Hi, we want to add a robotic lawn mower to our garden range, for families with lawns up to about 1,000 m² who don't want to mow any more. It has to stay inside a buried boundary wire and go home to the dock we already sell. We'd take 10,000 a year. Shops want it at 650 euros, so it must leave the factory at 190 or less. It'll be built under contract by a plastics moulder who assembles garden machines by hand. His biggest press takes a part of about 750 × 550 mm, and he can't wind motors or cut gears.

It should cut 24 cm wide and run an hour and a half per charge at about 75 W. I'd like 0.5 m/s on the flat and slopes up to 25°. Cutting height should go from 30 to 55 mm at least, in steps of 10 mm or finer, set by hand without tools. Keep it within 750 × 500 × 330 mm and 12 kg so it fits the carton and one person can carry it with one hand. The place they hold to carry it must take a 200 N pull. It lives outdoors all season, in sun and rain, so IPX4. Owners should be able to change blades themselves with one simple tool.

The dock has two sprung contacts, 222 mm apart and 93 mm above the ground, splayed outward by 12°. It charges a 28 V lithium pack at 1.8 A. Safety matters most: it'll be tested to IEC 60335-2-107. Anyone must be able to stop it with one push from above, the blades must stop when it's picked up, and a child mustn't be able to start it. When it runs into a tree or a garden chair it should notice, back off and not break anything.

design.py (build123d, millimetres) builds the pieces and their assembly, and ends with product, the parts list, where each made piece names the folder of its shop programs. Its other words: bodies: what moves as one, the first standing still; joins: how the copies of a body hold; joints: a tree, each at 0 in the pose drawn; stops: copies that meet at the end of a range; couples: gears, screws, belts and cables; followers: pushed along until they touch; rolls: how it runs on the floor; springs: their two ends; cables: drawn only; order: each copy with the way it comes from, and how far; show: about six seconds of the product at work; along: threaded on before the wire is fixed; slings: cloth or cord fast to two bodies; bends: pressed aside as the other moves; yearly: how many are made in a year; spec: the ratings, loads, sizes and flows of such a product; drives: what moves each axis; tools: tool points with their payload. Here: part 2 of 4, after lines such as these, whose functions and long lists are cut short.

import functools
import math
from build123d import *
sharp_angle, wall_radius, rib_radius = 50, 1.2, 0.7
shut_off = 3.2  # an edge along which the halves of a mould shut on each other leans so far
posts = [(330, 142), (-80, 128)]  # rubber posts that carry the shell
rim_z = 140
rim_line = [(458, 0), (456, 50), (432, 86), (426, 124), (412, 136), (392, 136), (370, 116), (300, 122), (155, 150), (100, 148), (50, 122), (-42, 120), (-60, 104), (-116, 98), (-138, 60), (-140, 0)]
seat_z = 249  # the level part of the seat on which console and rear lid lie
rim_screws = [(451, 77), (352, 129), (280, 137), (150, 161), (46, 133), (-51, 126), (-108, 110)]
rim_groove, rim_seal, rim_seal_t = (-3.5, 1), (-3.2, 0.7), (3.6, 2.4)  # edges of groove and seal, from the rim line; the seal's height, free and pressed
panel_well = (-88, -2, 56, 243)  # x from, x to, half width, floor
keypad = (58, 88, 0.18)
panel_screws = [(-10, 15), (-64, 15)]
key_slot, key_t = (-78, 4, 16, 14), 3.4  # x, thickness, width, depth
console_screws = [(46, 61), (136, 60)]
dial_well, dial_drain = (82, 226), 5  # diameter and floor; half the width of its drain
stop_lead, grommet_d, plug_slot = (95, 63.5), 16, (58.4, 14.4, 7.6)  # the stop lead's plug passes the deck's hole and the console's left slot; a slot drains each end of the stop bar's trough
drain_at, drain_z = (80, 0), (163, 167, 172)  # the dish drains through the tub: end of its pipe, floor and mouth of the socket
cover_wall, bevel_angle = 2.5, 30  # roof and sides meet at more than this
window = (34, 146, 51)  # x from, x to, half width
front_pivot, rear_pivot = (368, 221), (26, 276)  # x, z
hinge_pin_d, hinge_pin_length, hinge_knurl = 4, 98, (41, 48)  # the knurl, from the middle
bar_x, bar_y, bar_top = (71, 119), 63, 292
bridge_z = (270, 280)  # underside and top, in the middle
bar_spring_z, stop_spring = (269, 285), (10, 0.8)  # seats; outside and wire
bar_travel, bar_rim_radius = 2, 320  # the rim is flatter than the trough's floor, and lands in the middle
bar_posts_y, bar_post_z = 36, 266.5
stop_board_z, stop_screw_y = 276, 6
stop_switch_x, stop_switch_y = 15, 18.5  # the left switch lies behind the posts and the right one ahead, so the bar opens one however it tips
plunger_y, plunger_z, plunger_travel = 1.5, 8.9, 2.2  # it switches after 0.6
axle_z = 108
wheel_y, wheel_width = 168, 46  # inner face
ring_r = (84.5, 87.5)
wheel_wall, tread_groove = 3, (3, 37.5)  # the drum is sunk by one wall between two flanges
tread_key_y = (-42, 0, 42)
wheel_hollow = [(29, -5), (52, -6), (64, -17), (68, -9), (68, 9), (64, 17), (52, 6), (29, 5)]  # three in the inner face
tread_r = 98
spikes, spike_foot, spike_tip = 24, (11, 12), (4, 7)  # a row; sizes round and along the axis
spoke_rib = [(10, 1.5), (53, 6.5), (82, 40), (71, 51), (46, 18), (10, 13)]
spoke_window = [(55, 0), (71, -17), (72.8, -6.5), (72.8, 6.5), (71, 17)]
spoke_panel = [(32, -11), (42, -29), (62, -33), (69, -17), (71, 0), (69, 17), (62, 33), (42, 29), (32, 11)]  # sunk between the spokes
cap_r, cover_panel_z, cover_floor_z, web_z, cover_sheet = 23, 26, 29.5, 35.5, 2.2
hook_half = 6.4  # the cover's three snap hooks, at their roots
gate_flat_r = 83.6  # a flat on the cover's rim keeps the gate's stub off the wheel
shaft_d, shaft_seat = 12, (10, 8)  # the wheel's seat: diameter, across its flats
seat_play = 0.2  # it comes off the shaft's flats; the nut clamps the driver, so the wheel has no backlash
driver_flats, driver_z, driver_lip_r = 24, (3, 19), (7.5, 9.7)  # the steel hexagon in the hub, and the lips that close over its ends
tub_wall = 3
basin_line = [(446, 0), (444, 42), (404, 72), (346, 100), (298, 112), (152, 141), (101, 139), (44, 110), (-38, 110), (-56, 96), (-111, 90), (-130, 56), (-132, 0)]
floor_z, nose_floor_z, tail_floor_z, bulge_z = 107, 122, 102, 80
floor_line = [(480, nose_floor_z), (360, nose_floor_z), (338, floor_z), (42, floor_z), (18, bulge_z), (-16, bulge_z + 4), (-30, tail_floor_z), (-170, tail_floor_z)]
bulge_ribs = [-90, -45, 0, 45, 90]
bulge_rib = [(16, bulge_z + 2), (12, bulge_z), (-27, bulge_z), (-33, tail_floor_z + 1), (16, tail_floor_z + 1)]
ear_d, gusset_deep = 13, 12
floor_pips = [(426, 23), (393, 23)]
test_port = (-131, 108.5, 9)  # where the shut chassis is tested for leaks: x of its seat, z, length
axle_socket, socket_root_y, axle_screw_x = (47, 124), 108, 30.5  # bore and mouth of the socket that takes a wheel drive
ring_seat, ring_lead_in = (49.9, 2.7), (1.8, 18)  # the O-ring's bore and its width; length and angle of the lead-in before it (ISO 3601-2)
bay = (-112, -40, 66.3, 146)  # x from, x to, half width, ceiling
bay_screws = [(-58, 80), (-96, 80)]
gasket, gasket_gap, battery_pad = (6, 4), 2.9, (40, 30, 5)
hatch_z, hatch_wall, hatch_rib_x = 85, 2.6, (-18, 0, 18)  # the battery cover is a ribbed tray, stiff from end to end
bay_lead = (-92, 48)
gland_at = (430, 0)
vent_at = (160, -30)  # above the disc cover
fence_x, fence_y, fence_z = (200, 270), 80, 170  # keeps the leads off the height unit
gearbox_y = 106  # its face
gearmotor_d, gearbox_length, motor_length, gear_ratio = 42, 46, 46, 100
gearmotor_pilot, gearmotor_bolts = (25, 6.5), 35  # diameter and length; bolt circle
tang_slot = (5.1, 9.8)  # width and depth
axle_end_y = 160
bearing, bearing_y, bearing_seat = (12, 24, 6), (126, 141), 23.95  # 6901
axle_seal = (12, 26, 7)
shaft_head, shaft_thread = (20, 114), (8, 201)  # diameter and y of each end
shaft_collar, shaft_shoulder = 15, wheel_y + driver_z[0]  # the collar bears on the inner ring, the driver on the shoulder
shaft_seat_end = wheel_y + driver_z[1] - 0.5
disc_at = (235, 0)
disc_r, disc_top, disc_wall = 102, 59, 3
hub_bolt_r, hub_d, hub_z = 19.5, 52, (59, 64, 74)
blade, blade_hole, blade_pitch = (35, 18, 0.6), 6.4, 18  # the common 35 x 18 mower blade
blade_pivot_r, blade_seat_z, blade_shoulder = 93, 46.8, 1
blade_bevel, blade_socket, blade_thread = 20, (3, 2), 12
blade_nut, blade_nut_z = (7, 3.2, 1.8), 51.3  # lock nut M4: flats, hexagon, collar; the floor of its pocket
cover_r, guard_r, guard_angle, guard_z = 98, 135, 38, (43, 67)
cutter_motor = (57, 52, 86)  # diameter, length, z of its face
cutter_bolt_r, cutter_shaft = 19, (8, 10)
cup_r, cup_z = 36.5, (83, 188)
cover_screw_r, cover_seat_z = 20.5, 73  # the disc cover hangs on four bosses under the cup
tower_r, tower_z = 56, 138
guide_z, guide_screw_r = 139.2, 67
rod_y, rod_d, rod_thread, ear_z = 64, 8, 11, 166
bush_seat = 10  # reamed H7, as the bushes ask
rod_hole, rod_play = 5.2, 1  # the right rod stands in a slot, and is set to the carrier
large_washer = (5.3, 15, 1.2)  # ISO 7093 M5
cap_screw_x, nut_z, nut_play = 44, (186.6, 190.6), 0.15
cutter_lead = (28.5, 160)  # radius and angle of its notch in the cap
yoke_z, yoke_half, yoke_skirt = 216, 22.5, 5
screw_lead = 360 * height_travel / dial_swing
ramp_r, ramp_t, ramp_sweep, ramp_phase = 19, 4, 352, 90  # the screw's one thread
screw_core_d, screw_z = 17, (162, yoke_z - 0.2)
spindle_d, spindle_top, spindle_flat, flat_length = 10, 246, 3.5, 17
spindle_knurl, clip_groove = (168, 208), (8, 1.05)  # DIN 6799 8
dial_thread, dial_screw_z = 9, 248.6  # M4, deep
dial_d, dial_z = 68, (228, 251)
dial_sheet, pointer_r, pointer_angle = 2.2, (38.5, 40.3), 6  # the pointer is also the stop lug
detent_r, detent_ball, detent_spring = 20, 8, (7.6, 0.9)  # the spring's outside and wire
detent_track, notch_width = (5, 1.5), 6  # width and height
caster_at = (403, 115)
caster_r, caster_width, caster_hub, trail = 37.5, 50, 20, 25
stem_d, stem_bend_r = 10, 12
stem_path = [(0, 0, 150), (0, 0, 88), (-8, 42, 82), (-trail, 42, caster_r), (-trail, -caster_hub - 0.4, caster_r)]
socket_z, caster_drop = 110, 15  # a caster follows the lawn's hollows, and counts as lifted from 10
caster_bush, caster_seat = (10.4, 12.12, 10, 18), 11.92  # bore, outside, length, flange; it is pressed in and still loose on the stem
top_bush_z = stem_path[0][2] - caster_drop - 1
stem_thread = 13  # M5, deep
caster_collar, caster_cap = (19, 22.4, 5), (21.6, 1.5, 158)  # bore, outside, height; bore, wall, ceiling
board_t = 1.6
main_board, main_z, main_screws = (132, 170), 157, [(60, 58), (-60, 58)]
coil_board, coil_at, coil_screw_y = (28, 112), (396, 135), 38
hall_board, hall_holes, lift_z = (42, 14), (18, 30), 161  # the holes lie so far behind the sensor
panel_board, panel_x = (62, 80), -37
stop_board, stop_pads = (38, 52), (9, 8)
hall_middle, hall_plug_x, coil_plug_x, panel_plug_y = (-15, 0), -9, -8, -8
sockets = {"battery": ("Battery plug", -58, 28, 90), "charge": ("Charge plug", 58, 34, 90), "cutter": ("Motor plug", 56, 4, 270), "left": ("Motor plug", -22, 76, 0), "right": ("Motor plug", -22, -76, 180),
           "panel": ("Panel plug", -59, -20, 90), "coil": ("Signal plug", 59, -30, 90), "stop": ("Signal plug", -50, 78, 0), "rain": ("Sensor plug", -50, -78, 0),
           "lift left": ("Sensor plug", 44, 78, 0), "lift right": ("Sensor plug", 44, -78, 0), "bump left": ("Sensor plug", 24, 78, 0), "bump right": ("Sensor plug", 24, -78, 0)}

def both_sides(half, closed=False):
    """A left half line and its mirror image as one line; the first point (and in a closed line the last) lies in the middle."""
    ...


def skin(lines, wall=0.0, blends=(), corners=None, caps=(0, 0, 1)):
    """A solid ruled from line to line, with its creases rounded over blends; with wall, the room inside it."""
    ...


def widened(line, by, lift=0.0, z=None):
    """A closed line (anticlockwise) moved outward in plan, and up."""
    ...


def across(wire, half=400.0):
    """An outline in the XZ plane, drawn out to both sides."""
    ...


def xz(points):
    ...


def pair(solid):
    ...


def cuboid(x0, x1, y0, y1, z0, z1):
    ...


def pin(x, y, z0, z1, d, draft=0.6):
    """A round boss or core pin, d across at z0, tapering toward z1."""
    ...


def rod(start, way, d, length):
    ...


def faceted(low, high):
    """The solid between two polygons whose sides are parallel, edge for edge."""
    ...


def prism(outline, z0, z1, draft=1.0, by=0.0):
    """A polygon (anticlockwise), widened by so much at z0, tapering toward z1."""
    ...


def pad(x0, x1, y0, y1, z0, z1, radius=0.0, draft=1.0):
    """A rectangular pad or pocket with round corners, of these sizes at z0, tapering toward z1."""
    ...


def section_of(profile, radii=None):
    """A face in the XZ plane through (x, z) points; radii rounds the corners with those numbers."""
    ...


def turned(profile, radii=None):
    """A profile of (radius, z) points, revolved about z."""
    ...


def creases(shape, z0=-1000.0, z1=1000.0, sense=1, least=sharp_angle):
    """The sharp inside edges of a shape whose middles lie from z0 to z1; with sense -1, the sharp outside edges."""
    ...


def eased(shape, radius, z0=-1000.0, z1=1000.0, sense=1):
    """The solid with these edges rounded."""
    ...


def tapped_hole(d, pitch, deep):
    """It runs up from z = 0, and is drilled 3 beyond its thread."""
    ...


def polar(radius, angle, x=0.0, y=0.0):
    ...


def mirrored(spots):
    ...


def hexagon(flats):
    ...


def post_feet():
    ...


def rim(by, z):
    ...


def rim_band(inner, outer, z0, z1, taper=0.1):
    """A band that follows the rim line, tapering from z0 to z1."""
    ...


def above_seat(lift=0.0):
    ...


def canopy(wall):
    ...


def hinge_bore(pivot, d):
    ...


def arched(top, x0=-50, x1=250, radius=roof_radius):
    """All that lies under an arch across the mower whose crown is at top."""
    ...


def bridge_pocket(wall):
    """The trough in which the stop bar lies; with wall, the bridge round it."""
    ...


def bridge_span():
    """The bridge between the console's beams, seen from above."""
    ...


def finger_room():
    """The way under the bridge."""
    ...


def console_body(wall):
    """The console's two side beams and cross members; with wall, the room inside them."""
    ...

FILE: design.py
def make_console():
    middle = sum(bar_x) / 2
    with BuildPart() as console:
        add(console_body(0) & above_seat())
        add(eased(console_body(cover_wall), wall_radius, seat_z + 1, sense=-1), mode=Mode.SUBTRACT)
        add((bridge_span() & arched(bridge_z[1])).cut(console_body(cover_wall / 2)))
        add(finger_room(), mode=Mode.SUBTRACT)
        add(bridge_pocket(cover_wall) & console_body(cover_wall / 2))
        fillet(creases(console.part).filter_by(lambda edge: abs((edge @ 0.5).Y) > window[2] + 1), wall_radius)
        add(eased(bridge_pocket(0), wall_radius, 260, bridge_z[1], -1), mode=Mode.SUBTRACT)
        add([pin(middle, y, bar_post_z + 4.5, bar_post_z, 15, 2) for y in (bar_posts_y, -bar_posts_y)])
        add([pin(middle, y, bar_post_z + 8, bar_post_z + 2.5, 11.4, 2) for y in (bar_posts_y, -bar_posts_y)], mode=Mode.SUBTRACT)
        add([pin(middle, y, bar_post_z + 3, bar_post_z - 1, 6.7) for y in (bar_posts_y, -bar_posts_y)], mode=Mode.SUBTRACT)
        for y in (stop_screw_y, -stop_screw_y):
            add([pin(middle, y, bridge_z[0], stop_board_z, 5.5), pin(middle, y, bridge_z[0], bridge_z[0] - 2, 5.5)])
            add(pin(middle, y, stop_board_z, stop_board_z - 6.5, 1.8), mode=Mode.SUBTRACT)
        add([pin(x, y, 290, seat_z, 8.8) & canopy(cover_wall / 2) for x, y in mirrored(console_screws)])
        add([pin(x, y, seat_z, 290, 3.5) & canopy(cover_wall - 0.3) for x, y in mirrored(console_screws)], mode=Mode.SUBTRACT)
        x, (y, long, wide) = stop_lead[0], plug_slot
        add(pair(pad(x - long / 2, x + long / 2, y - wide / 2, y + wide / 2, 270, 260, 1.5, 0.6)), mode=Mode.SUBTRACT)
        add(hinge_bore(rear_pivot, hinge_pin_d - 0.03), mode=Mode.SUBTRACT)
    return console.part


def bar_body(wall):
    x0, x1 = bar_x
    body = pad(x0 + wall, x1 - wall, -bar_y + wall, bar_y - wall, 262, 296, 3.5, 2) & arched(bar_top - wall)
    return body if wall else body.solid().chamfer(2, None, body.faces().sort_by(SortBy.AREA).filter_by(GeomType.CYLINDER)[-1].edges())


def plunger_top(side):
    return [sum(bar_x) / 2 - side * stop_switch_x, side * (stop_switch_y + plunger_y), stop_board_z + board_t + plunger_z]


def make_stop_bar():
    middle = sum(bar_x) / 2
    with BuildPart() as bar:
        add(bar_body(0))
        add([eased(bar_body(2), wall_radius, bridge_z[1], sense=-1), arched(bridge_z[0] + cover_wall + bar_travel, radius=bar_rim_radius)], mode=Mode.SUBTRACT)
        for y in (bar_posts_y, -bar_posts_y):
            add([pin(middle, y, bar_top - 3.8, bar_post_z, 6.5, 0.5), pin(middle, y, bar_top - 3.8, bar_spring_z[1], 10.5, 1)])
            add(pin(middle, y, bar_post_z, bar_spring_z[1], 2.3), mode=Mode.SUBTRACT)
        for side in (1, -1):
            x, y, z = plunger_top(side)
            add(pad(x - 3.5, x + 3.5, y - 1.3, y + 1.3, bar_top - 2, z + 0.2))
    return bar.part


# ================================================================ drive wheel (z is the axle, outward)
def flatted(d, flats, z0, z1):
    return (pin(0, 0, z0, z1, d, 0) & cuboid(-flats / 2, flats / 2, -d, d, z0, z1)).solid()


def tread_keys(play):
    """Ribs across the drum's groove; all lie along x, the way the mould's slides draw."""
    low, high = tread_groove
    blades = [Solid.make_loft([Wire.make_polygon([(x, y + a * (half + play), z) for a, z in ((-1, low - 1), (1, low - 1), (1, high + 1), (-1, high + 1))]) for x, half in ((way * 68, 1.7), (way * 90, 1.3))], ruled=True)
              for y in tread_key_y for way in (1, -1)]
    return [(blade & make_ring(2 * ring_r[0] - 5, 2 * (ring_r[1] - 0.2 + play), wheel_width)).solid() for blade in blades]


def make_wheel_driver():
    """The wheel is moulded round it; the nut clamps it against the shaft's shoulder."""
    (d, flats), (z0, z1) = shaft_seat, driver_z
    with BuildPart() as driver:
        with BuildSketch(Plane.XY.offset(z0)) as section:
            RegularPolygon(driver_flats / 2, 6, major_radius=False)
            fillet(section.vertices(), 2)
        extrude(amount=z1 - z0)
        add(flatted(d + 0.04, flats, z0, z1), mode=Mode.SUBTRACT)
    return driver.part


def wheel_hollows(wall):
    return [prism(wheel_hollow, -1, 3 + wall, 25, 0.5 + 1.55 * wall).rotate(Axis.Z, 120 * k) for k in range(3)]


def make_wheel_body():
    (inner, outer), (low, high), (z0, z1), wall = ring_r, tread_groove, driver_z, wheel_wall
    drum = inner - wall
    with BuildPart() as wheel:
        with BuildSketch(Plane.XZ):
            Polygon((0, 0), (outer, 0), (outer, low - 0.3), (inner, low), (inner, high), (outer, high + 0.3), (outer - 0.1, wheel_width - 0.6), (outer - 0.7, wheel_width), (inner, wheel_width),
                    (inner - 0.1, high + wall), (drum + 0.2, high + wall), (drum - 0.3, wall), (0, wall), align=None)
        revolve(axis=Axis.Z)
        add([*tread_keys(0), *[bulge & pin(0, 0, 1, 10, 2 * drum, 0) for bulge in wheel_hollows(wall)], prism(hexagon(driver_flats), 1, z1 + 2.5, 1, wall + 0.2)])
        with BuildSketch(Plane.XY.offset(2)):  # ribs from hub to drum
            with PolarLocations((drum + 14) / 2, 6, start_angle=30):
                Rectangle(drum - 12, 2.2)
        extrude(amount=z1 - 4, taper=0.7)
        add([pad(56, 68, -1.1, 1.1, 2, cover_panel_z - cover_sheet, 0, 0.7).rotate(Axis.Z, 120 * k + 60) for k in range(3)])  # the cover lies on these
        fillet(creases(wheel.part, wall - 0.5, z1 - 1.5).filter_by(lambda edge: math.hypot((edge @ 0.5).X, (edge @ 0.5).Y) < drum + 0.5), wall_radius)
        add([*wheel_hollows(0), *[pad(72.3, 76.6, 0.6 - hook_half, hook_half - 0.6, 7, -1, 0, 0.6).rotate(Axis.Z, 120 * k) for k in range(3)]], mode=Mode.SUBTRACT)
        add([make_wheel_driver(), pin(0, 0, z0, z1, shaft_d, 0), pin(0, 0, z0, -1, 2 * driver_lip_r[0], -2), pin(0, 0, z1, z1 + 3, 2 * driver_lip_r[1], -2)], mode=Mode.SUBTRACT)
    return wheel.part


def spike(row):
    """One spike of the outer (1) or inner (0) row, pointing along x."""
    middle = wheel_width - 1.5 - spike_foot[1] / 2 if row else 0.5 + spike_foot[1] / 2
    top = math.sqrt(axle_z ** 2 - (spike_tip[0] / 2) ** 2)
    ends = [Wire.make_polygon([(r, a * w / 2, middle + b * h / 2) for a, b in ((-1, -1), (1, -1), (1, 1), (-1, 1))]) for r, (w, h) in ((tread_r - 1, spike_foot), (top, spike_tip))]
    return Solid.make_loft(ends, ruled=True)


def make_tread():
    """It is stretched over a flange, and its bead lies in the drum's groove."""
    (bead, bore), (low, high) = (r - 1.7 for r in ring_r), tread_groove
    with BuildPart() as tread:
        with BuildSketch(Plane.XZ):
            Polygon((bore, 0.2), (tread_r, 0.2), (tread_r, wheel_width - 1.2), (bore, wheel_width - 0.5), (bore, high + 0.1), (bead, high - 0.2), (bead, low + 0.2), (bore, low - 0.1), align=None)
        revolve(axis=Axis.Z)
        add([spike(row).rotate(Axis.Z, (k + 0.5 - row / 2) * 360 / spikes) for row in (0, 1) for k in range(spikes)])
        add([key & pin(0, 0, 0, wheel_width, 2 * bore - 0.4, 0) for key in tread_keys(0.1)], mode=Mode.SUBTRACT)
    return tread.part


def cover_body(wall):
    """The wheel cover's dish, forked spokes and cap; with wall, the room behind them."""
    floor, lip = cover_floor_z - wall, wheel_width - 0.5 - wall
    bowl = turned([(0, 15 - wall), (84.0 - wall, 15 - wall), (84.2 - wall, lip), (80 + wall * 0.7, lip), (77.5 + wall, lip - 4), (75.5 + wall, floor), (0, floor)])
    crown = turned([(15, 18), (82, 18), (82, 36.5 - wall), (15, 42.5 - wall)])
    rib = (prism(spoke_rib, 22, 44, 4, 0.4 - wall) & crown).solid()
    ribs = [side.rotate(Axis.Z, 120 * k) for side in pair(rib) for k in range(3)]
    cap = prism([polar(cap_r, 120 * k + a) for k in range(3) for a in (-36, 0, 36)], 21, 44 - wall, 6, 2.5 - wall)
    web = prism([(15, -10), (30, -23), (39, -20), (39, 20), (30, 23), (15, 10)], 22, web_z - wall, 15, 1 - wall)
    panel = prism(spoke_panel, floor + 0.5, cover_panel_z - wall, 20, 0.7 * wall).cut(web)
    spokes, middle = bowl.fuse(*ribs), cap.fuse(*[web.rotate(Axis.Z, 120 * k + 60) for k in range(3)])
    if not wall:
        spokes, middle, panel = eased(spokes, cover_sheet / 2), eased(middle, cover_sheet / 2, web_z, web_z), eased(panel, rib_radius, cover_panel_z, cover_panel_z, -1)
    return spokes.cut(*[panel.rotate(Axis.Z, 120 * k + 60) for k in range(3)]).fuse(middle)


def make_wheel_cover():
    back = cover_floor_z - cover_sheet
    with BuildPart() as cover:
        add(cover_body(0))
        room = eased(cover_body(cover_sheet), cover_sheet / 2, wheel_width - 5, wheel_width - 4, -1)
        room = room.fillet(cover_sheet / 2, creases(room, cover_panel_z, wheel_width - 6, -1).filter_by(lambda edge: math.hypot((edge @ 0.5).X, (edge @ 0.5).Y) < spoke_window[2][0]))
        add([room, turned([(79.2, 10), (90, 10), (90, wheel_width - 5), (80.5, wheel_width - 5), (79.2, back)]), pin(0, 0, 10, cover_panel_z - cover_sheet, 170, 0)], mode=Mode.SUBTRACT)
        with BuildSketch(Plane.XZ):  # snap hook, under its window
            Polygon((72.8, back + 1), (72.5, -0.05), (71.7, -0.05), (71.7, -0.8), (73.2, -4), (74.4, -4), (75.1, back + 1), align=None)
        hook = extrude(amount=7, both=True, mode=Mode.PRIVATE) & pad(65, 82, -hook_half, hook_half, back + 1, -5, 0, shut_off)
        add([hook.rotate(Axis.Z, 120 * k) for k in range(3)])
        add([prism(spoke_window, back - 1, cover_floor_z + 0.5, 0).rotate(Axis.Z, 120 * k) for k in range(3)], mode=Mode.SUBTRACT)
        add(pad(-90, -gate_flat_r, -20, 20, wheel_width - 0.5, wheel_width - 6, 0, -0.7), mode=Mode.SUBTRACT)
    return cover.part


def make_wheel_shaft():
    """z is the mower's y."""
    head_d, start = shaft_head
    thread_d, end = shaft_thread
    r, seat, shoulder, collar, groove = shaft_d / 2, shaft_seat[0] / 2, shaft_shoulder, bearing_y[0], bearing_y[1] + bearing[2]
    with BuildPart() as shaft:
        with BuildSketch(Plane.XZ):
            Polygon((0, start), (head_d / 2 - 0.5, start), (head_d / 2, start + 0.5), (head_d / 2, collar - 1), (shaft_collar / 2, collar - 1), (shaft_collar / 2, collar), (r, collar), (r, groove),
                    (r - 0.25, groove), (r - 0.25, groove + 1.1), (r, groove + 1.1), (r, shoulder - 1), (r - 0.3, shoulder), (seat, shoulder), (seat, shaft_seat_end - 0.5), (seat - 0.5, shaft_seat_end),
                    (3.1, shaft_seat_end), (3.1, shaft_seat_end + 2), (thread_d / 2, shaft_seat_end + 2), (thread_d / 2, end - 0.8), (thread_d / 2 - 0.8, end), (1, end), (0, end - 1.8), align=None)
        revolve(axis=Axis.Z)
        with Locations((0, 0, start)):  # slot for the gearbox's tang
            Box(tang_slot[0], head_d + 2, 2 * tang_slot[1], mode=Mode.SUBTRACT)
        with Locations(*[(side * ((shaft_seat[1] - seat_play) / 2 + 2), 0, shoulder) for side in (1, -1)]):
            Box(4, shaft_d, shaft_seat_end - shoulder, align=(Align.CENTER, Align.CENTER, Align.MIN), mode=Mode.SUBTRACT)
    return shaft.part


def gearmotor_holes():
    return [polar(gearmotor_bolts / 2, 45 + 90 * k) for k in range(4)]


def make_axle_housing(stock=0.0):
    """z is the mower's y. As moulded, the bearing seats have stock on them."""
    z0, z1 = gearbox_y, axle_end_y
    spigot, flange = axle_socket[0] / 2 - 0.1, axle_socket[1]
    seat, pilot = bearing_seat / 2, gearmotor_pilot[0] / 2
    inner, outer = bearing_y
    with BuildPart() as housing:
        with BuildSketch(Plane.XY.offset(flange)):
            Circle(spigot + 3)
            SlotCenterToCenter(2 * axle_screw_x, 10)
            with GridLocations(2 * axle_screw_x, 0, 2, 1):
                Circle(2.3, mode=Mode.SUBTRACT)
        extrude(amount=3)
        collar, step = ring_seat[0] / 2 - 0.1, flange - ring_lead_in[0]  # the collar pushes the O-ring past the socket's lead-in
        add(turned([(0, z0), (spigot - 0.8, z0), (spigot - 0.2, z0 + 0.8), (spigot, step), (collar, step), (collar + 0.3, flange), (0, flange)]))
        add(pin(0, 0, flange + 3, z0 + 3, 2 * spigot - 4.2, 1), mode=Mode.SUBTRACT)
        add([pin(0, 0, z0, z1, 31.2), *[pin(x, y, z0 + 1, z1, 9.4) for x, y in gearmotor_holes()]])
        add([faceted([(14, -1.1, z0 + 2), (22.5, -1.1, z0 + 2), (22.5, 1.1, z0 + 2), (14, 1.1, z0 + 2)], [(14, -0.7, z1 - 8), (16, -0.7, z1 - 8), (16, 0.7, z1 - 8), (14, 0.7, z1 - 8)]).rotate(Axis.Z, 90 * k) for k in range(4)])
        fillet(creases(housing.part, flange + 1).filter_by(lambda edge: edge.length > 30), 0.9)
        fillet(creases(housing.part, z0 + 3, z0 + 3), rib_radius)
        with BuildSketch(Plane.XZ):  # pilot, two bearing seats and the seal's seat
            Polygon((0, z0), (pilot + 0.6, z0), (pilot + 0.12, z0 + 0.5), (seat + 0.4, inner - 0.5), (seat - stock, inner + stock), (seat - 1.3 * stock, inner + bearing[2]), (seat - 1.4, inner + bearing[2]),
                    (seat - 1.3, outer), (seat - 1.3 * stock, outer), (seat - stock, outer + bearing[2] - stock), (seat + 0.4, outer + bearing[2] + 0.5), (seat + 0.5, z1 - axle_seal[2] - 1), (axle_seal[1] / 2 - 0.07, z1 - axle_seal[2] - 1),
                    (axle_seal[1] / 2, z1 - 1), (axle_seal[1] / 2 + 0.3, z1), (0, z1), align=None)
        revolve(axis=Axis.Z, mode=Mode.SUBTRACT)
        add([pin(x, y, (z0 + z1) / 2, end, 4.2, -0.6) for x, y in gearmotor_holes() for end in (z0, z1)], mode=Mode.SUBTRACT)
    return housing.part


# ================================================================ tub
def above_floor(wall):
    line = [(x, z, 0) for x, z in floor_line[::-1]] + [(floor_line[0][0], 200, 0), (floor_line[-1][0], 200, 0)]
    face = Face(Wire.make_polygon(xz([(x, z) for x, z, _ in widened(line, -wall)])))
    bends = [v for v in face.vertices() if -100 < v.X < 400]
    return across(face.fillet_2d(9, bends).outer_wire(), 200)


def basin_body(wall):
    """The basin, less the battery bay, the cutter's tower and two board posts; with wall, the room inside it."""
    # The posts are cored from below, so that their walls stay even
    body = prism(both_sides(basin_line, True), rim_z + (wall or -1), 70, 1, -wall) & above_floor(wall)
    x0, x1, half, ceiling = bay
    x, y = main_screws[0]
    return body.cut(pad(x0 - wall, x1 + wall, -half - wall, half + wall, 98, ceiling + wall, 4 + wall, 1), pin(*disc_at, 100, tower_z - tub_wall + wall, 2 * (tower_r - tub_wall + wall) + 1, 1),
                    *[pin(x, v, 100, 143 + wall, 13 + 2 * wall * 0.85, 3) for v in (y, -y)])


def nearest_on(half_line, x, y):
    spot = Vector(x, y)
    line = [Vector(p) for p in both_sides(half_line, True)]
    return min((a + (b - a) * min(max((spot - a).dot(b - a) / (b - a).length ** 2, 0), 1) for a, b in zip(line, [*line[1:], line[0]])), key=lambda p: (p - spot).length)


def rib(a, b, z0, z1, thick=2.2, draft=0.7):
    """A straight rib from a to b, standing on z0."""
    way = Vector(b) - Vector(a)
    return pad(0, way.length, -thick / 2, thick / 2, z0, z1, 0, draft).rotate(Axis.Z, math.degrees(math.atan2(way.Y, way.X))).moved(Location((a[0], a[1], 0)))


def gussets(x, y):
    """Two three-cornered ribs from an ear down the basin's wall."""
    way = nearest_on(basin_line, x, y) - Vector(x, y)
    reach, shelf = way.length + 2.5, rim_z - tub_wall
    place = Location((x, y, 0), math.degrees(math.atan2(way.Y, way.X)))
    return [faceted(*[[(start, v - half, z), (reach, v - half, z), (reach, v + half, z), (start, v + half, z)] for start, half, z in ((reach - 3, 0.7, shelf - gusset_deep), (0, 0.9, shelf + 0.5))]).moved(place)
            for v in (ear_d / 2 - 1.1, 1.1 - ear_d / 2)]


def test_port_bore():
    """The seat of its sealing washer, and its screw's hole."""
    x, z, length = test_port
    return rod((x, 0, z), (-1, 0, 0), 9, 40).fuse(pin(0, 0, 0, length + 1, 3.5).moved(Plane((x, 0, z), z_dir=(1, 0, 0)).location))


def tub_towers():
    """What rises from the floor, as solids: battery bay and board posts."""
    x0, x1, half, ceiling = bay
    x, y = main_screws[0]
    w = tub_wall
    return [pad(x0 - w, x1 + w, -half - w, half + w, 98, ceiling + w, 4 + w, 1), *[pin(x, v, 100, 143 + w, 13 + 2 * w * 0.85, 3) for v in (y, -y)]]


def guide_screws():
    return [polar(guide_screw_r, 45 + 90 * k, *disc_at) for k in range(4)]


def lift_screws():
    return mirrored([(caster_at[0], caster_at[1] - reach) for reach in hall_holes])


def on_left_axle(solids):
    return [solid.moved(Location((0, 0, axle_z), (-90, 0, 0))) for solid in solids]


def socket_walls():
    """The left drive's socket, its two screw bosses, and the web and pad that tie it to the shelf."""
    bore, mouth = axle_socket
    root, shelf = socket_root_y, axle_z - rim_z + tub_wall
    return on_left_axle([pin(0, 0, root, mouth, bore + 7.8, 1), *[pin(x, 0, root, mouth, 10, 1) for x in (axle_screw_x, -axle_screw_x)], pad(-1.3, 1.3, shelf - 1, -bore / 2 - 1, root, mouth - 1),
                         pad(-38, 38, shelf - 2, shelf + 0.7, root, mouth + 1)])


def socket_bores():
    """Its bore, the O-ring's seat behind a lead-in with a rounded edge, and the screw holes."""
    (bore, mouth), (d, wide), (lead, angle) = axle_socket, ring_seat, ring_lead_in
    floor, flare = mouth - lead - wide, lead * math.tan(math.radians(angle))
    seat = turned([(0, floor), (d / 2, floor), (d / 2, mouth - lead), (d / 2 + flare, mouth), (0, mouth)], {2: 2})
    return on_left_axle([pin(0, 0, mouth, 104, bore), seat, *[pin(x, 0, mouth, mouth - 14, 3.4) for x in (axle_screw_x, -axle_screw_x)]])

def make_tub():
    shelf = rim_z - tub_wall
    x0, x1, half, ceiling = bay
    room = eased(basin_body(tub_wall), tub_wall / 2, z1=nose_floor_z + tub_wall, sense=-1)
    with BuildPart() as tub:
        add(prism(rim(0, 0), rim_z, shelf, 2, 5.5))
        with BuildSketch(Plane.XY.offset(rim_z)):  # ears for the rim screws, and outriggers for the shell's posts
            for (x, y), d in [*[(spot, ear_d) for spot in mirrored(rim_screws)], *[(spot, 26) for spot in mirrored(posts)]]:
                way = nearest_on(rim_line, x, y) - Vector(x, y)
                with Locations(Location((x, y, 0), math.degrees(math.atan2(way.Y, way.X)))):
                    Circle(d / 2)
                    Rectangle(way.length, d, align=(Align.MIN, Align.CENTER))
        extrude(amount=-tub_wall)
        add(prism(both_sides(basin_line, True), rim_z - 1, 70, 1) & above_floor(0))
        flare = [widened(both_sides(basin_line, True), by, z=shelf + up) for by, up in ((-0.4, -4), (0.1, -0.1), (4, 0.4), (3, 1))]
        add(skin(flare, 0, [tub_wall / 2], list(range(len(flare[0])))))  # the radius between basin and shelf
        add([pin(x, y, shelf + 1, end, 25.6, 1) for x, y, z in post_feet() for end in (shelf - 10, z)])
        add([pin(x, y, shelf + 1, end, d, 0.7) for x, y in mirrored([caster_at]) for end, d in ((socket_z, 19), (top_bush_z - tub_wall, 24.4))])
        (cx, cy), (fx, fy), (rx, ry) = caster_at, *posts
        braces = [((cx, cy - 7), (cx, 70), 14), ((cx - 5, cy - 5), (372, 84), 14), ((cx - 7, cy), (342, 99), 12), ((cx + 4, cy - 6), (424, 55), 12), ((fx + 8, fy - 8), (344, 99), 10),
                  ((fx, fy - 11), (fx, 102), 10), ((fx - 8, fy - 8), (302, 109), 10), ((rx + 8, ry - 8), (-66, 93), 10), ((rx - 8, ry - 8), (-94, 90), 10)]
        add([side for a, b, deep in braces for side in pair(rib(a, b, shelf + 1, shelf - deep))])
        fins = [fin for x, y in rim_screws if math.dist((x, y), posts[0]) > 30 for fin in gussets(x, y)]  # the ear beside the front post has its braces
        add([side for fin in fins if abs(fin.center().X) > 40 for side in pair(fin)])  # none stands in the way of a socket's slide
        add([pin(x, y, nose_floor_z + 1, nose_floor_z - 2, 7.5, 25) for x, y in floor_pips])
        add([across(Wire.make_polygon(xz(bulge_rib)), 5).moved(Location((0, y, 0))) & pad(-40, 20, y - 1.2, y + 1.2, 104, 75, 0, 0.7) for y in bulge_ribs])
        add(pin(0, 0, bulge_z + 4, bulge_z, 6.5, 3))  # the sprue stands on this
        add([side for wall in socket_walls() for side in pair(wall)])
        cradle = pad(-40, 40, 39, 41.2, 78, axle_z - 6, 0, 0.7).cut(rod((0, 30, axle_z), (0, 1, 0), gearmotor_d + 0.4, 20))
        towers = [*tub_towers(), pin(*disc_at, 100, tower_z, 2 * tower_r + 1, 1)]
        add([tower & above_floor(1) for tower in towers])
        x, z, length = test_port
        add(room.cut(*pair(cradle), pad(x, x + length, -4.2, 4.2, tail_floor_z + 1, z + 4.2)), mode=Mode.SUBTRACT)
        x, y = main_screws[0]
        add([eased(pad(x0, x1, -half, half, 98, ceiling, 4, 1), tub_wall / 2, ceiling, sense=-1), pin(*disc_at, 100, tower_z - tub_wall, 2 * (tower_r - tub_wall) + 1, 1), pin(*disc_at, 130, 141, 96, 0),
             *[pin(x, v, 100, 143, 13, 3) for v in (y, -y)]], mode=Mode.SUBTRACT)
        low, high = rim_groove
        add([rim_band(low - 1.7, low, rim_z - 0.5, rim_z + 4.5), rim_band(high, high + 1.7, rim_z - 0.5, rim_z + 4.5)])
        bore, outside, tall = caster_collar
        add([pin(x, y, rim_z - 0.5, rim_z + tall, outside) for x, y in mirrored([caster_at])])
        add([*pair(rib((fence_x[0], fence_y), (fence_x[1], fence_y), floor_z + 2, fence_z, 2.8, 0.5)), pin(*drain_at, floor_z + 2, drain_z[2], 20.6)])
        add([pin(*drain_at, drain_z[1], floor_z - 1, 13, -0.6), pin(*drain_at, drain_z[1], drain_z[2], 15.6, -0.6), pin(*vent_at, floor_z - 1, floor_z + 4, 12.2, 0)], mode=Mode.SUBTRACT)
        bosses = [(guide_screws(), floor_z + 2, guide_z, 9, None), (mirrored(bay_screws), tail_floor_z + 2, tail_floor_z + 19, 9, None), (mirrored(main_screws[:1]), 145, main_z, 6.5, 2.3),
                  (mirrored(main_screws[1:]), ceiling + 1, main_z, 6.5, 2.3), (mirrored([(coil_at[0], coil_screw_y)]), nose_floor_z + 2, coil_at[1], 6.5, 2.3), (lift_screws(), rim_z - 1, lift_z, 6.5, 2.3)]
        add([pin(x, y, z0, z1, d) for spots, z0, z1, d, _ in bosses for x, y in spots])
        fillet(creases(tub.part, floor_z + tub_wall, floor_z + tub_wall), wall_radius)
        add([pin(x, y, z1, z0 + 1, hole, 0.5) for spots, z0, z1, _, hole in bosses if hole for x, y in spots], mode=Mode.SUBTRACT)
        add([pin(x, y, *ends, d) for x, y in guide_screws() for ends, d in (((guide_z, guide_z - 16), 3.4), ((floor_z - 1, guide_z - 18.5), 4.6))], mode=Mode.SUBTRACT)
        add([pin(x, y, tail_floor_z - 1, tail_floor_z + 16.5, 3.4) for x, y in mirrored(bay_screws)], mode=Mode.SUBTRACT)
        seat, deep = caster_seat / 2, caster_bush[2] - 1
        socket = turned([(0, socket_z), (seat, socket_z), (seat, socket_z + deep), (5.65, socket_z + deep), (5.75, top_bush_z - deep), (seat, top_bush_z - deep), (seat, top_bush_z), (bore / 2 - 0.15, top_bush_z),
                         (bore / 2, rim_z + tall), (0, rim_z + tall)])
        add([socket.moved(Location((x, y, 0))) for x, y in mirrored([caster_at])], mode=Mode.SUBTRACT)
        add([*[pin(x, y, rim_z, shelf, 4.6, 0) for x, y in mirrored(rim_screws)], test_port_bore()], mode=Mode.SUBTRACT)
        add([hole for x, y, z in post_feet() for hole in (pin(x, y, shelf - 11, z - tub_wall, 21, 1), pin(x, y, z, z - tub_wall, 5.5, 0))], mode=Mode.SUBTRACT)
        add([pin(*gland_at, nose_floor_z - 1, nose_floor_z + 4, 12.2, 0), pin(*bay_lead, ceiling - 1, ceiling + 4, 20, 0), *[side for bore in socket_bores() for side in pair(bore)]], mode=Mode.SUBTRACT)
    return tub.part


def make_rim_seal():
    """Closed-cell silicone sponge, which seals under a tenth of the force that solid rubber needs."""
    with BuildPart() as seal:
        add(rim_band(*rim_seal, rim_z, rim_z + rim_seal_t[0], 0))
    return seal.part


def make_caster_bush():
    """The flange seats on z = 0."""
    bore, outside, length, flange = caster_bush
    with BuildPart() as bush:
        with BuildSketch(Plane.XZ):
            Polygon((bore / 2 + 0.4, 1), (flange / 2, 1), (flange / 2, 0), (outside / 2, 0), (outside / 2, 1.8 - length), (outside / 2 - 0.2, 1 - length), (bore / 2, 1 - length), (bore / 2 + 0.08, 0.6), align=None)
        revolve(axis=Axis.Z)
    return bush.part


def make_caster_cap():
    """It is stretched over the tub's collar, and shuts the stem's socket off from the boards."""
    bore, wall, ceiling = caster_cap
    with BuildPart() as cap:
        with BuildSketch(Plane.XZ):
            Polygon((bore / 2 + 0.5, rim_z + 0.2), (bore / 2 + wall, rim_z + 0.2), (bore / 2 + wall - 0.4, ceiling), (bore / 2 - 0.4, ceiling + wall), (0, ceiling + wall), (0, ceiling), (bore / 2 - 1, ceiling),
                    (bore / 2 - 0.2, ceiling - 1), (bore / 2, rim_z + 1), align=None)
        revolve(axis=Axis.Z)
    return cap.part


def hatch_tray(wall):
    """The battery cover's tray; with wall, the room inside it."""
    x0, x1, half, _ = bay
    inset = 0.1 + wall
    return pad(x0 + inset, x1 - inset, inset - half, half - inset, tail_floor_z - (0 if wall else gasket_gap + 1), hatch_z + wall, 4 - wall / 2, 1.5)


def make_battery_cover():
    x0, x1, half, _ = bay
    top, ((front, y), (rear, _)) = tail_floor_z - gasket_gap, bay_screws
    with BuildPart() as cover:
        add(pad(x0 - 6, x1 + 6, -half - 22.5, half + 22.5, top, top - 3, 15, 3))
        add([hatch_tray(0), pad(x0 + 0.1, x1 - 0.1, -half + 0.1, half - 0.1, top - 1, tail_floor_z, 4, 3)])  # the lip holds the gasket
        add([pin(x, v, top - 1, end, d, 1.5) for x, v in mirrored(bay_screws) for end, d in ((tail_floor_z, 9), (hatch_z, 13.4))])
        ties = [((front, y), (rear, y)), *[((x, y), (x, half - 2)) for x in (front, (front + rear) / 2, rear)]]
        add([side for a, b in ties for side in pair(rib(a, b, top - 1, hatch_z + 2, 2))])
        fillet(creases(cover.part, hatch_z, top - 3), wall_radius)
        add(hatch_tray(hatch_wall), mode=Mode.SUBTRACT)
        add([rib(((x0 + x1) / 2 + x, 1.5 - half), ((x0 + x1) / 2 + x, half - 1.5), hatch_z + 1, tail_floor_z, 2) for x in hatch_rib_x])  # the battery lies on these
        fillet(creases(cover.part, hatch_z + hatch_wall, top - 1), wall_radius)
        add([hole for x, v in mirrored(bay_screws) for hole in (pin(x, v, tail_floor_z, top - 3, 4.6, -0.5), pin(x, v, top - 3, hatch_z, 9, -1))], mode=Mode.SUBTRACT)
    return cover.part


def make_battery_gasket():
    x0, x1, half, _ = bay
    band, thick = gasket
    with BuildPart() as frame:
        with BuildSketch():
            RectangleRounded(x1 - x0 + 2 * band, 2 * half + 2 * band, 4 + band)
            RectangleRounded(x1 - x0, 2 * half, 4, mode=Mode.SUBTRACT)
        extrude(amount=thick)
    return frame.part


def make_battery_pad():
    with BuildPart() as cushion:
        with BuildSketch():
            RectangleRounded(*battery_pad[:2], 4)
        extrude(amount=battery_pad[2])
    return cushion.part


# ================================================================ cutter and height unit (about the disc's axis, at their true heights)
def blade_pivots():
    return [polar(blade_pivot_r, 60 + 120 * k) for k in range(3)]


def hub_bolts():
    return [polar(hub_bolt_r, 120 * k) for k in range(3)]


def cutter_bolts():
    return [polar(cutter_bolt_r, 45 + 90 * k) for k in range(4)]


def cover_screws():
    return [polar(cover_screw_r, 90 * k) for k in range(4)]


def nut_pockets(wall=0.0):
    """The lock nuts of the blade screws are pressed into these from above."""
    return [prism(hexagon(blade_nut[0] - 0.06), blade_nut_z - wall, disc_top, -0.5, wall).moved(Pos(x, y, 0)) for x, y in blade_pivots()]


def make_disc():
    top, under, low = disc_top, disc_top - disc_wall, blade_seat_z + 3.5
    with BuildPart() as disc:
        with BuildSketch(Plane.XZ):
            Polygon((0, under + 1), (4, under + 1), (4.3, under), (30.5, under), (30.7, under - 3), (32.5, under - 3), (32.7, under), (60, low), (disc_r - 2.4, low), (disc_r - 2.2, blade_seat_z + 1),
                    (disc_r - 0.2, blade_seat_z + 1), (disc_r, low + disc_wall), (60.5, low + disc_wall), (33, top), (6.45, top), (6.4, top + 1), (0, top + 1), align=None)
        revolve(axis=Axis.Z)
        for k, (x, y) in enumerate(blade_pivots()):
            add([pin(x, y, low + 1, blade_seat_z, 11, 2), pin(x, y, low + 1, low + 6, 13, 2)])
            hoop = pin(x, y, low + 1, blade_seat_z + 1, 33, 2).cut(pin(x, y, blade_seat_z, low + 2, 29.2, 2))
            stays = [rib(polar(80, 60 + 120 * k + side * 6), polar(disc_r - 1.5, 60 + 120 * k + side * 19), low + 1, blade_seat_z + 1.2, 1.8, 2) for side in (1, -1)]
            add([hoop & pin(0, 0, 40, 60, 2 * disc_r - 2, 0), *stays])
            add([rib(polar(26, 120 * k + side * 14), polar(40, 120 * k + side * 14), under + 1, under - 2.4, 1.6, 2) for side in (1, -1)])
        add(nut_pockets(), mode=Mode.SUBTRACT)
        add([pin(x, y, blade_seat_z, blade_nut_z, 4.2, 0) for x, y in blade_pivots()] + [pin(x, y, under - 1, top + 1, 5.4, 0) for x, y in hub_bolts()], mode=Mode.SUBTRACT)
    return disc.part


def make_blade():
    """It swings about the origin, and points along x."""
    long, wide, thick = blade
    land = thick / math.tan(math.radians(blade_bevel))
    with BuildPart() as knife:
        with BuildSketch(Plane.YZ.offset(blade_pitch / 2)):
            Polygon((-wide / 2, 0), (wide / 2, 0), (wide / 2 - land, thick), (-wide / 2 + land, thick), align=None)
        extrude(amount=long / 2, both=True)
        with Locations((0, 0), (blade_pitch, 0)):
            Cylinder(blade_hole / 2, 4, mode=Mode.SUBTRACT)
    return knife.part


def blade_screw_profile():
    return [(0, 2.8), (3.8, 2.8), (4.75, 1.8), (4.75, 0), (3, 0), (3, -blade_shoulder), (2, -blade_shoulder), (2, -blade_shoulder - blade_thread), (0, -blade_shoulder - blade_thread)]


def make_blade_screw():
    """Its head bears on z = 0; the shoulder leaves the blade free."""
    flats, deep = blade_socket
    with BuildPart() as screw:
        with BuildSketch(Plane.XZ):
            Polygon(*blade_screw_profile(), align=None)
        revolve(axis=Axis.Z)
        with BuildSketch(Plane.XY.offset(blade_screw_profile()[0][1])):
            RegularPolygon(flats / 2, 6, major_radius=False)
        extrude(amount=-deep, mode=Mode.SUBTRACT)
    return screw.part


def make_hub():
    bottom, flange, top = hub_z
    r = cutter_shaft[0] / 2
    with BuildPart() as hub:
        with BuildSketch(Plane.XZ):
            Polygon((6.5, bottom), (hub_d / 2 - 0.5, bottom), (hub_d / 2, bottom + 0.5), (hub_d / 2, flange + 1), (10, flange + 1), (10, top - 0.5), (9.5, top), (r, top), (r, flange), (6.5, flange), align=None)
        revolve(axis=Axis.Z)
        with Locations((0, 0, top)):  # keyway for a DIN 6885 key 2 x 2
            Box(r + 1, 2, top - flange, align=(Align.MIN, Align.CENTER, Align.MAX), mode=Mode.SUBTRACT)
        with Locations(*[(x, y, flange + 1) for x, y in hub_bolts()]):
            Hole(2.5)
    return hub.part


def make_disc_cover():
    """Its ring clamps the bellows to the cup; it comes off without loosening the motor."""
    low, plate_z = guard_z
    seat, ring, wall = cover_seat_z, cup_z[0] - 1.2, 2.5
    with BuildPart() as cover:
        with BuildSketch(Plane.XZ):
            Polygon((12, seat), (26, seat), (26.5, ring), (37.5, ring), (42, plate_z + wall), (cover_r, plate_z + wall), (cover_r, plate_z), (40.2, plate_z), (35.6, ring - wall), (29, ring - wall),
                    (28.4, seat - wall), (12, seat - wall), align=None)
        revolve(axis=Axis.Z)
        for side in (90, -90):  # the two guards
            with BuildSketch(Plane.XZ.rotated((0, 0, side - guard_angle))) as section:
                Polygon((97, plate_z + wall), (guard_r - 6, plate_z + wall), (guard_r - 1, plate_z - 3), (guard_r, low), (guard_r - wall, low), (guard_r - wall - 1, plate_z - 4), (guard_r - 7, plate_z), (97, plate_z), align=None)
                fillet([section.vertices().sort_by_distance(corner)[0] for corner in ((guard_r - wall - 1, plate_z - 4), (guard_r - 7, plate_z))], wall)
            guard = revolve(axis=Axis.Z, revolution_arc=2 * guard_angle, mode=Mode.PRIVATE)
            reach = [(0, 0), polar(200, side - guard_angle + 1), polar(200, side + guard_angle - 1)]
            add(guard & prism(reach, low - 1, plate_z + 4, 1))
            add([rib(polar(39, side + a), polar(guard_r - 9, side + a), plate_z + 1, plate_z + 6, 1.8) & pin(0, 0, 60, 80, 300, 0).cut(pin(0, 0, 60, 80, 81, 0)) for a in (-24, 0, 24)])
        fillet(creases(cover.part, plate_z + wall), wall_radius)
        fillet(creases(cover.part, seat - wall, seat - wall, -1).sort_by(SortBy.LENGTH)[-1], wall_radius + wall)
        add([pin(x, y, seat + 1, seat - 5, 4.6, 0.5) for x, y in cover_screws()], mode=Mode.SUBTRACT)
    return cover.part


def bellows_profile():
    """Outer and inner line, from the top flange down to the bottom one."""
    top, bottom, folds = tower_z, cup_z[0] + 0.2, 5
    step = (top - bottom - 6) / (2 * folds)
    zigzag = [(46.5 if k % 2 == 0 else 39.7, top - 2 - k * step) for k in range(2 * folds + 1)]
    outer = [(54, top + 1.5), (54, top), (46.5, top), *zigzag, (39.5, bottom - 1.5), (27, bottom - 1.5)]
    inner = [(44.8, top + 1.5), *[(r - 2, z) for r, z in zigzag], (38.6, bottom), (27, bottom)]
    return outer, inner


def make_bellows():
    outer, inner = bellows_profile()
    with BuildPart() as bellows:
        with BuildSketch(Plane.XZ) as section:
            Polygon(*outer, *inner[::-1], align=None)
            fillet(section.vertices().filter_by_position(Axis.Y, cup_z[0] + 6, tower_z - 4), 1.2)
        revolve(axis=Axis.Z)
    return bellows.part


def make_motor_cup(cored=False):
    """As moulded, the bushes' seats are only cored."""
    bottom, top = cup_z
    face = cutter_motor[2]
    with BuildPart() as cup:
        with BuildSketch(Plane.XY.offset(top)):
            Circle(cup_r + 3)
            SlotCenterToCenter(2 * rod_y, 16.6, rotation=90)
            SlotCenterToCenter(2 * cap_screw_x, 10)
        extrude(amount=-3, taper=1.5)
        add([pin(0, 0, top, bottom, 2 * cup_r), pin(0, 0, bottom + 1, bottom - 7.5, 28), *[pin(x, y, bottom + 1, cover_seat_z, 8.6) for x, y in cover_screws()]])
        add([pin(0, y, top - 1, ear_z, 16.2) for y in (rod_y, -rod_y)])
        add(pair(rib((0, cup_r - 2), (0, rod_y - 6), top - 1, ear_z + 2, 2.6)))
        fillet(creases(cup.part, ear_z, top - 3), wall_radius)
        fillet(creases(cup.part, bottom, bottom), rib_radius)
        add([pin(x, 0, top - 1, top - 16, 9) for x in (cap_screw_x, -cap_screw_x)])
        add([eased(pin(0, 0, top, face, 2 * cup_r - 5), wall_radius, face, face, -1), pin(0, 0, bottom - 7.5, bottom - 0.5, 22, 0), pin(0, 0, face, bottom - 1, 20.1, 0)], mode=Mode.SUBTRACT)
        add([pin(0, y, top, ear_z, bush_seat - 0.5) if cored else pin(0, y, top, ear_z, bush_seat, 0) for y in (rod_y, -rod_y)], mode=Mode.SUBTRACT)
        add([pin(x, 0, top, top - 14, 3.4) for x in (cap_screw_x, -cap_screw_x)] + [pin(x, y, face, bottom, 4.5, 0) for x, y in cutter_bolts()], mode=Mode.SUBTRACT)
        add([pin(x, y, cover_seat_z, bottom + 1.2, 3.5) for x, y in cover_screws()], mode=Mode.SUBTRACT)
    return cup.part


def helical(section, start, end):
    """A section of radius and height over the nut's middle, swept along the height screw's helix; the angles count from the nut's slot."""
    solid = Solid.sweep(section, Wire([Edge.make_helix(screw_lead, screw_lead * (end - start) / 360, ramp_r)]), is_frenet=True)
    return solid.moved(Pos(0, 0, sum(nut_z) / 2 + screw_lead * start / 360) * Rot(0, 0, ramp_phase + start))


def thread_section(reach, play=0.0):
    """The height screw's thread, rounded at its root; with play, the nut's slot."""
    half, root = ramp_t / 2 + play, screw_core_d / 2 + 0.5 + play
    return section_of([(root - 1.6, -half - 2.4), (root, -half), (reach, -half), (reach - 0.1, half), (root, half), (root - 1.6, half + 2.4)], {1: wall_radius, 4: wall_radius})


def sector(start, end, radius, z0, z1, draft=0.0):
    """A wedge about the axis; its angles count from the nut's slot."""
    return (prism([(0, 0), polar(60, ramp_phase + start), polar(60, ramp_phase + end)], z0, z1, draft) & pin(0, 0, z0, z1, 2 * radius, 0)).solid()


def make_cup_cap():
    """It is the height screw's nut: the thread runs through a helical slot, between an upper and a lower jaw."""
    z, reach = cup_z[1], ramp_r + 0.5
    r, angle = cutter_lead
    with BuildPart() as cap:
        with BuildSketch(Plane.XY.offset(z)):
            Circle(cup_r + 2)
            SlotCenterToCenter(2 * cap_screw_x, 10)
            with GridLocations(2 * cap_screw_x, 0, 2, 1):
                Circle(2.3, mode=Mode.SUBTRACT)
        extrude(amount=nut_z[1] - z)
        add(pin(0, 0, z + 1, nut_z[0], 2 * reach + 7, 10))
        add(pin(0, 0, z + 1, z - 3, 2 * cup_r - 5.3, 1).cut(pin(0, 0, z - 3, z + 2, 2 * cup_r - 8.6, 1)))  # spigot
        add(pad(r - 3.2, cup_r + 8, -3.2, 3.2, z - 4, z + 4, 3, 0.5).rotate(Axis.Z, angle), mode=Mode.SUBTRACT)  # the motor's lead is laid in from the side
        add(pin(0, 0, nut_z[1], nut_z[0], screw_core_d + 0.3, -0.5), mode=Mode.SUBTRACT)
        add(helical(thread_section(reach, nut_play), -45, 45), mode=Mode.SUBTRACT)
        add(sector(-7, 7, reach + 0.3, nut_z[0] - 1, nut_z[1] + 1), mode=Mode.SUBTRACT)  # both jaws end bluntly
    return cap.part


def rod_z():
    """Each end of a rod stands on a steel washer."""
    return guide_z + 3 + large_washer[2], yoke_z - large_washer[2]


def rod_holes(z0, z1):
    r = rod_hole / 2
    return [pin(0, rod_y, z0, z1, rod_hole, 0), pad(-r, r, -rod_y - r - rod_play / 2, -rod_y + r + rod_play / 2, z0, z1, r - 0.1, 0)]


def make_height_guide():
    """A plate with a rim, which carries the rods' moments to the four screws."""
    corners = [(0, rod_y), *[polar(guide_screw_r, angle) for angle in (135, 225)], (0, -rod_y), *[polar(guide_screw_r, angle) for angle in (315, 45)]]
    with BuildPart() as guide:
        for reach, start, mode in ((11.5, 0, Mode.ADD), (9, 3, Mode.SUBTRACT)):
            with BuildSketch(Plane.XY.offset(guide_z + start)):
                Polygon(*corners, align=None)
                offset(amount=reach)
            extrude(amount=11 - start, taper=-1 if start else 1, mode=mode)
        fillet(creases(guide.part), 1)
        add(pin(0, 0, guide_z + 2, guide_z + 7, 104, 1).cut(pin(0, 0, guide_z + 8, guide_z, 100, 1)))
        add([pin(0, 0, guide_z, guide_z + 3, 2 * cup_r + 3, 0), *rod_holes(guide_z, guide_z + 3)], mode=Mode.SUBTRACT)
        add([pin(*polar(guide_screw_r, 45 + 90 * k), guide_z, guide_z + 3, 4.6, 0) for k in range(4)], mode=Mode.SUBTRACT)
    return guide.part


def make_guide_rod():
    length = rod_z()[1] - rod_z()[0]
    with BuildPart() as bar:
        Cylinder(rod_d / 2, length, align=(Align.CENTER, Align.CENTER, Align.MIN))
        chamfer(bar.edges().filter_by(GeomType.CIRCLE), 0.4)
        add([tapped_hole(5, 0.8, rod_thread).moved(end) for end in (Pos(), Pos(0, 0, length) * Rot(180, 0, 0))], mode=Mode.SUBTRACT)
    return bar.part


def yoke_body(wall):
    return pad(wall - yoke_half, yoke_half - wall, wall - rod_y - 11, rod_y + 11 - wall, yoke_z + 3 - 1.25 * wall, yoke_z - yoke_skirt - wall, 11 - wall, -1)


def make_yoke():
    with BuildPart() as yoke:
        add(yoke_body(0))
        add(yoke_body(2.4), mode=Mode.SUBTRACT)
        add([side for y in (ramp_r + 4, rod_y - 11) for side in pair(rib((1 - yoke_half, y), (yoke_half - 1, y), yoke_z + 1, yoke_z - yoke_skirt, 2))])
        add([pin(0, 0, yoke_z, yoke_z + 3, spindle_d + 0.2, 0), *rod_holes(yoke_z, yoke_z + 3)], mode=Mode.SUBTRACT)
    return yoke.part


def thread_gap():
    """The wedge between the ends of the height screw's thread, in which its mould shuts."""
    return pad(0, 70, -0.2, 0.1, screw_z[0] - 1, screw_z[1] + 5, 0, -shut_off).rotate(Axis.Z, ramp_phase - ramp_sweep / 2)


def under_ramp():
    """All that lies under the parting of the height screw's mould, which runs just above the thread's underside."""
    top = 0.3 - ramp_t / 2
    return helical(section_of([(3, -70), (60, -70), (60, top), (3, top)]), -ramp_sweep / 2, 359.9 - ramp_sweep / 2).cut(thread_gap())


def make_height_screw():
    """Less than one turn of a coarse thread, moulded round the dial's spindle; the core tapers away from the thread both ways."""
    bottom, top = screw_z
    with BuildPart() as screw:
        add(helical(thread_section(ramp_r), -ramp_sweep / 2, ramp_sweep / 2 + 2))
        add([thread_gap(), pin(0, 0, bottom, bottom - 5, 2 * ramp_r, 0)], mode=Mode.SUBTRACT)
        add(pin(0, 0, bottom, top, screw_core_d, 0.7).cut(under_ramp()))
        add(pin(0, 0, top, bottom, screw_core_d, 0.7) & under_ramp())
        add(pin(0, 0, bottom, top, spindle_d, 0), mode=Mode.SUBTRACT)
    return screw.part


def make_dial_spindle():
    r, bottom, clip = spindle_d / 2, screw_z[0], yoke_z + 3
    groove, wide = clip_groove
    with BuildPart() as spindle:
        with BuildSketch(Plane.XZ):
            Polygon((0, bottom), (r, bottom), (r, clip), (groove / 2, clip), (groove / 2, clip + wide), (r, clip + wide), (r, spindle_top - 0.8), (r - 0.8, spindle_top), (0, spindle_top), align=None)
        revolve(axis=Axis.Z)
        with Locations((spindle_flat, 0, spindle_top - flat_length)):
            Box(4, spindle_d, 30, align=(Align.MIN, Align.CENTER, Align.MIN), mode=Mode.SUBTRACT)
        add(tapped_hole(4, 0.7, dial_thread).moved(Pos(0, 0, spindle_top) * Rot(180, 0, 0)), mode=Mode.SUBTRACT)
    return spindle.part


def dial_body(wall):
    """A low drum with a grip bar across it."""
    z0, z1 = dial_z
    drum = pin(0, 0, z0 - wall, z0 + 11 - wall, dial_d - 2 * wall, 3)
    bar = pad(-dial_d / 2 + 3 + wall, dial_d / 2 - 3 - wall, -11 + wall, 11 - wall, z0, z1 - wall, 7 - wall, 3)
    return drum.fuse(bar)


def detent_z():
    """The ball's middle as it lies in a notch, and the two seats of its spring."""
    r, inside = detent_ball / 2, detent_spring[0] / 2 - detent_spring[1]
    ball = dial_well[1] + detent_track[1] - notch_width / 2 + r * math.sqrt(2)
    return ball, ball + math.sqrt(r ** 2 - inside ** 2), dial_z[1] - dial_sheet


def make_dial():
    z0, z1 = dial_z
    flank, tip = pointer_r
    with BuildPart() as dial:
        add(eased(dial_body(0), wall_radius))
        add(prism([polar(r, 180 + a) for r, a in ((30, -pointer_angle), (flank, -pointer_angle), (tip, 0), (flank, pointer_angle), (30, pointer_angle))], z0, z0 + 4))
        add(eased(dial_body(dial_sheet), wall_radius, z0 + 8, sense=-1), mode=Mode.SUBTRACT)
        add([pin(0, 0, z1 - 1, dial_well[1] + 0.2, 15, 0.7), pad(-4.2, 4.2, -9, 9, z1 - 1, z0 + 10)])
        top = spindle_top  # the seat for the flatted spindle, and the screw's hole and recess
        add(pin(0, 0, top, dial_well[1], spindle_d + 0.1, -0.5).cut(pad(spindle_flat + 0.05, 9, -9, 9, top, top - flat_length + 0.5, 0, 0.5)), mode=Mode.SUBTRACT)
        add([pin(0, 0, top, dial_screw_z, 4.5, 0), pin(0, 0, dial_screw_z, z1, 8.4, -1)], mode=Mode.SUBTRACT)
        add(pin(-detent_r, 0, z1 - 1, z0, detent_ball + 4.4))  # the detent's spring and ball run in this
        add(pin(-detent_r, 0, z0, detent_z()[2], detent_ball + 0.35, 0.5), mode=Mode.SUBTRACT)
    return dial.part


def make_detent_spring():
    (outside, wire), (_, foot, head) = detent_spring, detent_z()
    with BuildPart() as spring:
        Cylinder(outside / 2, head - foot, align=(Align.CENTER, Align.CENTER, Align.MIN))
        Hole(outside / 2 - wire)
    return spring.part


# ================================================================ casters
def stem_holes():
    """The cross holes of the two spring pins: a point on the stem's axis, and the hole's direction."""
    return [((0, 0, socket_z - 4.5), (1, 0, 0)), ((-trail, caster_hub + 3.8, caster_r), (1, 0, 0))]


def stem_ends():
    """The mouth and direction of each tapped hole."""
    return [(stem_path[0], (0, 0, -1)), (stem_path[-1], (0, 1, 0))]


def make_caster_stem():
    with BuildPart() as stem:
        with BuildLine() as path:
            FilletPolyline(*stem_path, radius=stem_bend_r)
        with BuildSketch(Plane.XY.offset(stem_path[0][2])):
            Circle(stem_d / 2)
        sweep(path=path.line)
        add([tapped_hole(5, 0.8, stem_thread).moved(Plane(at, z_dir=way).location) for at, way in stem_ends()], mode=Mode.SUBTRACT)
        add([rod(Vector(at) - Vector(way) * 8, way, 3, 16) for at, way in stem_holes()], mode=Mode.SUBTRACT)
    return stem.part


def make_caster_half():
    """One half of the barrel; the two are welded on z = 0."""
    half, wall, bore = caster_width / 2, 2.8, stem_d / 2 + 0.15
    with BuildPart() as wheel:
        with BuildSketch(Plane.XZ):
            with BuildLine():
                ThreePointArc((caster_r, 0), (caster_r - 1.6, 12), (caster_r - 5.5, half - 2))
                Polyline((caster_r - 5.5, half - 2), (caster_r - 7.5, half), (caster_r - 10, half), (caster_r - 11, caster_hub - 1), (13, caster_hub - 1), (12.6, caster_hub), (bore, caster_hub), (bore + 0.18, 0),
                         (bore + wall, 0), (bore + wall + 0.3, caster_hub - 1 - wall), (caster_r - 8.6, caster_hub - 1 - wall), (caster_r - 8, half - 5), (caster_r - 7.2, half - 5))
                ThreePointArc((caster_r - 7.2, half - 5), (caster_r - 4.3, 11), (caster_r - wall, 0))
                Line((caster_r - wall, 0), (caster_r, 0))
            make_face()
        revolve(axis=Axis.Z)
        add([pin(0, y, caster_hub - 2, 0, 8.6, 0.5) for y in (20, -20)])
        web = turned([(12, caster_hub - 2), (caster_r - 9.8, caster_hub - 2), (caster_r - 9.8, half - 2), (12, caster_hub - 0.3)])
        add([rib(polar(11, 45 + 90 * k), polar(caster_r - 8, 45 + 90 * k), caster_hub - 2.5, half, 1.8) & web for k in range(4)])
        add(pin(0, 20, 0, -3, 3.9, 1))  # peg and socket locate the halves
        add([pin(0, -20, 0, 3.4, 4, 0.5), pin(0, 20, caster_hub, 2, 4.6, 0.5), pin(0, -20, caster_hub, 5.4, 4.6, 0.5)], mode=Mode.SUBTRACT)
    return wheel.part


# ================================================================ panel and boards
def make_keypad():
    """A film that is stuck to the well's floor all round each hole; the keys are pressed, and the lamps seen, through it."""
    with BuildPart() as film:
        with BuildSketch():
            RectangleRounded(*keypad[:2], 6)
        extrude(amount=keypad[2])
    return film.part


def key_place():
    return Plane((key_slot[0] - key_t / 2, 0, panel_well[3]), x_dir=(0, 1, 0), z_dir=(1, 0, 0)).location


def make_security_key():
    """It lies flat on z = 0, its blade along -y."""
    _, _, wide, deep = key_slot
    with BuildPart() as key:
        with BuildSketch():
            with Locations((0, 8)):
                RectangleRounded(26, 15, 5)
            with Locations((0, (3 - deep) / 2)):
                RectangleRounded(wide - 0.8, deep + 3, 1.5)
        extrude(amount=key_t)
        chamfer(key.edges().group_by(Axis.Z)[-1], 0.8)
        with Locations((0, -deep / 2, key_t)):
            Hole(3.05, 2)
    return key.part


def make_hinge_pin():
    with BuildPart() as wire:
        Cylinder(hinge_pin_d / 2, hinge_pin_length)
    return wire.part


def make_stop_spring():
    with BuildPart() as spring:
        Cylinder(stop_spring[0] / 2, bar_spring_z[1] - bar_spring_z[0], align=(Align.CENTER, Align.CENTER, Align.MIN))
        Hole(stop_spring[0] / 2 - stop_spring[1])
    return spring.part


def bare_board(size, holes, middle=(0, 0)):
    with BuildPart() as board:
        with BuildSketch():
            with Locations(middle):
                RectangleRounded(*size, 2)
            for x, y, d in holes:
                with Locations((x, y)):
                    Circle(d / 2, mode=Mode.SUBTRACT)
        extrude(amount=board_t)
    return board.part


def make_main_board():
    pins = [(sockets[name][1], sockets[name][2] + (k - (ways - 1) / 2) * 3.96, 1.7) for name, ways in (("battery", 4), ("charge", 2)) for k in range(ways)]  # JST VH
    return bare_board(main_board, [(x, y, 3.2) for x, y in mirrored(main_screws)] + pins)


def make_coil_board():
    return bare_board(coil_board, [(0, y, 3.2) for y in (coil_screw_y, -coil_screw_y)])


def make_hall_board():
    """The sensor is at the origin."""
    return bare_board(hall_board, [(-reach, 0, 3.2) for reach in hall_holes], hall_middle)


def make_panel_board():
    return bare_board(panel_board, [(x - panel_x, y, 3.2) for x, y in mirrored(panel_screws)])


def make_stop_board():
    return bare_board(stop_board, [(0, y, 2.4) for y in (stop_screw_y, -stop_screw_y)])


# ================================================================ bought parts
def make_screw(d, length, head_d, head_h, drive, dome=0.0, point=0.0):
    """The head bears on z = 0 and the shank points to -z."""
    tip = [(d / 10, -length), (d / 2, -length + point)] if point else [(d * 0.38, -length), (d / 2, -length + d * 0.12)]
    crown = [(head_d / 2, head_h - dome), (head_d * 0.42, head_h - dome * 0.4), (head_d * 0.28, head_h)] if dome else [(head_d / 2, head_h - 0.3), (head_d / 2 - 0.3, head_h)]
    with BuildPart() as screw:
        with BuildSketch(Plane.XZ):
            Polygon((0, -length), *tip, (d / 2, 0), (head_d / 2, 0), *crown, (0, head_h), align=None)
        revolve(axis=Axis.Z)
        with BuildSketch(Plane.XY.offset(head_h)):
            RegularPolygon(drive / 2, 6, major_radius=False)
        extrude(amount=-head_h * 0.55, mode=Mode.SUBTRACT)
    return screw.part


def make_tapping_screw(d, length):
    return make_screw(d, length, d * 1.9, d * 0.83, d * 0.7, d * 0.35, d * 0.8)


def make_ring(bore, outside, height):
    """A washer, ring magnet or bearing ring, standing on z = 0."""
    with BuildPart() as ring:
        Cylinder(outside / 2, height, align=(Align.CENTER, Align.CENTER, Align.MIN))
        Hole(bore / 2)
    return ring.part


def make_bearing_ring(bore, outside):
    with BuildPart() as ring:
        add(make_ring(bore, outside, bearing[2]))
        chamfer([edge for edge in ring.edges().filter_by(GeomType.CIRCLE) if round(2 * edge.radius, 2) in bearing[:2]], 0.3)
    return ring.part
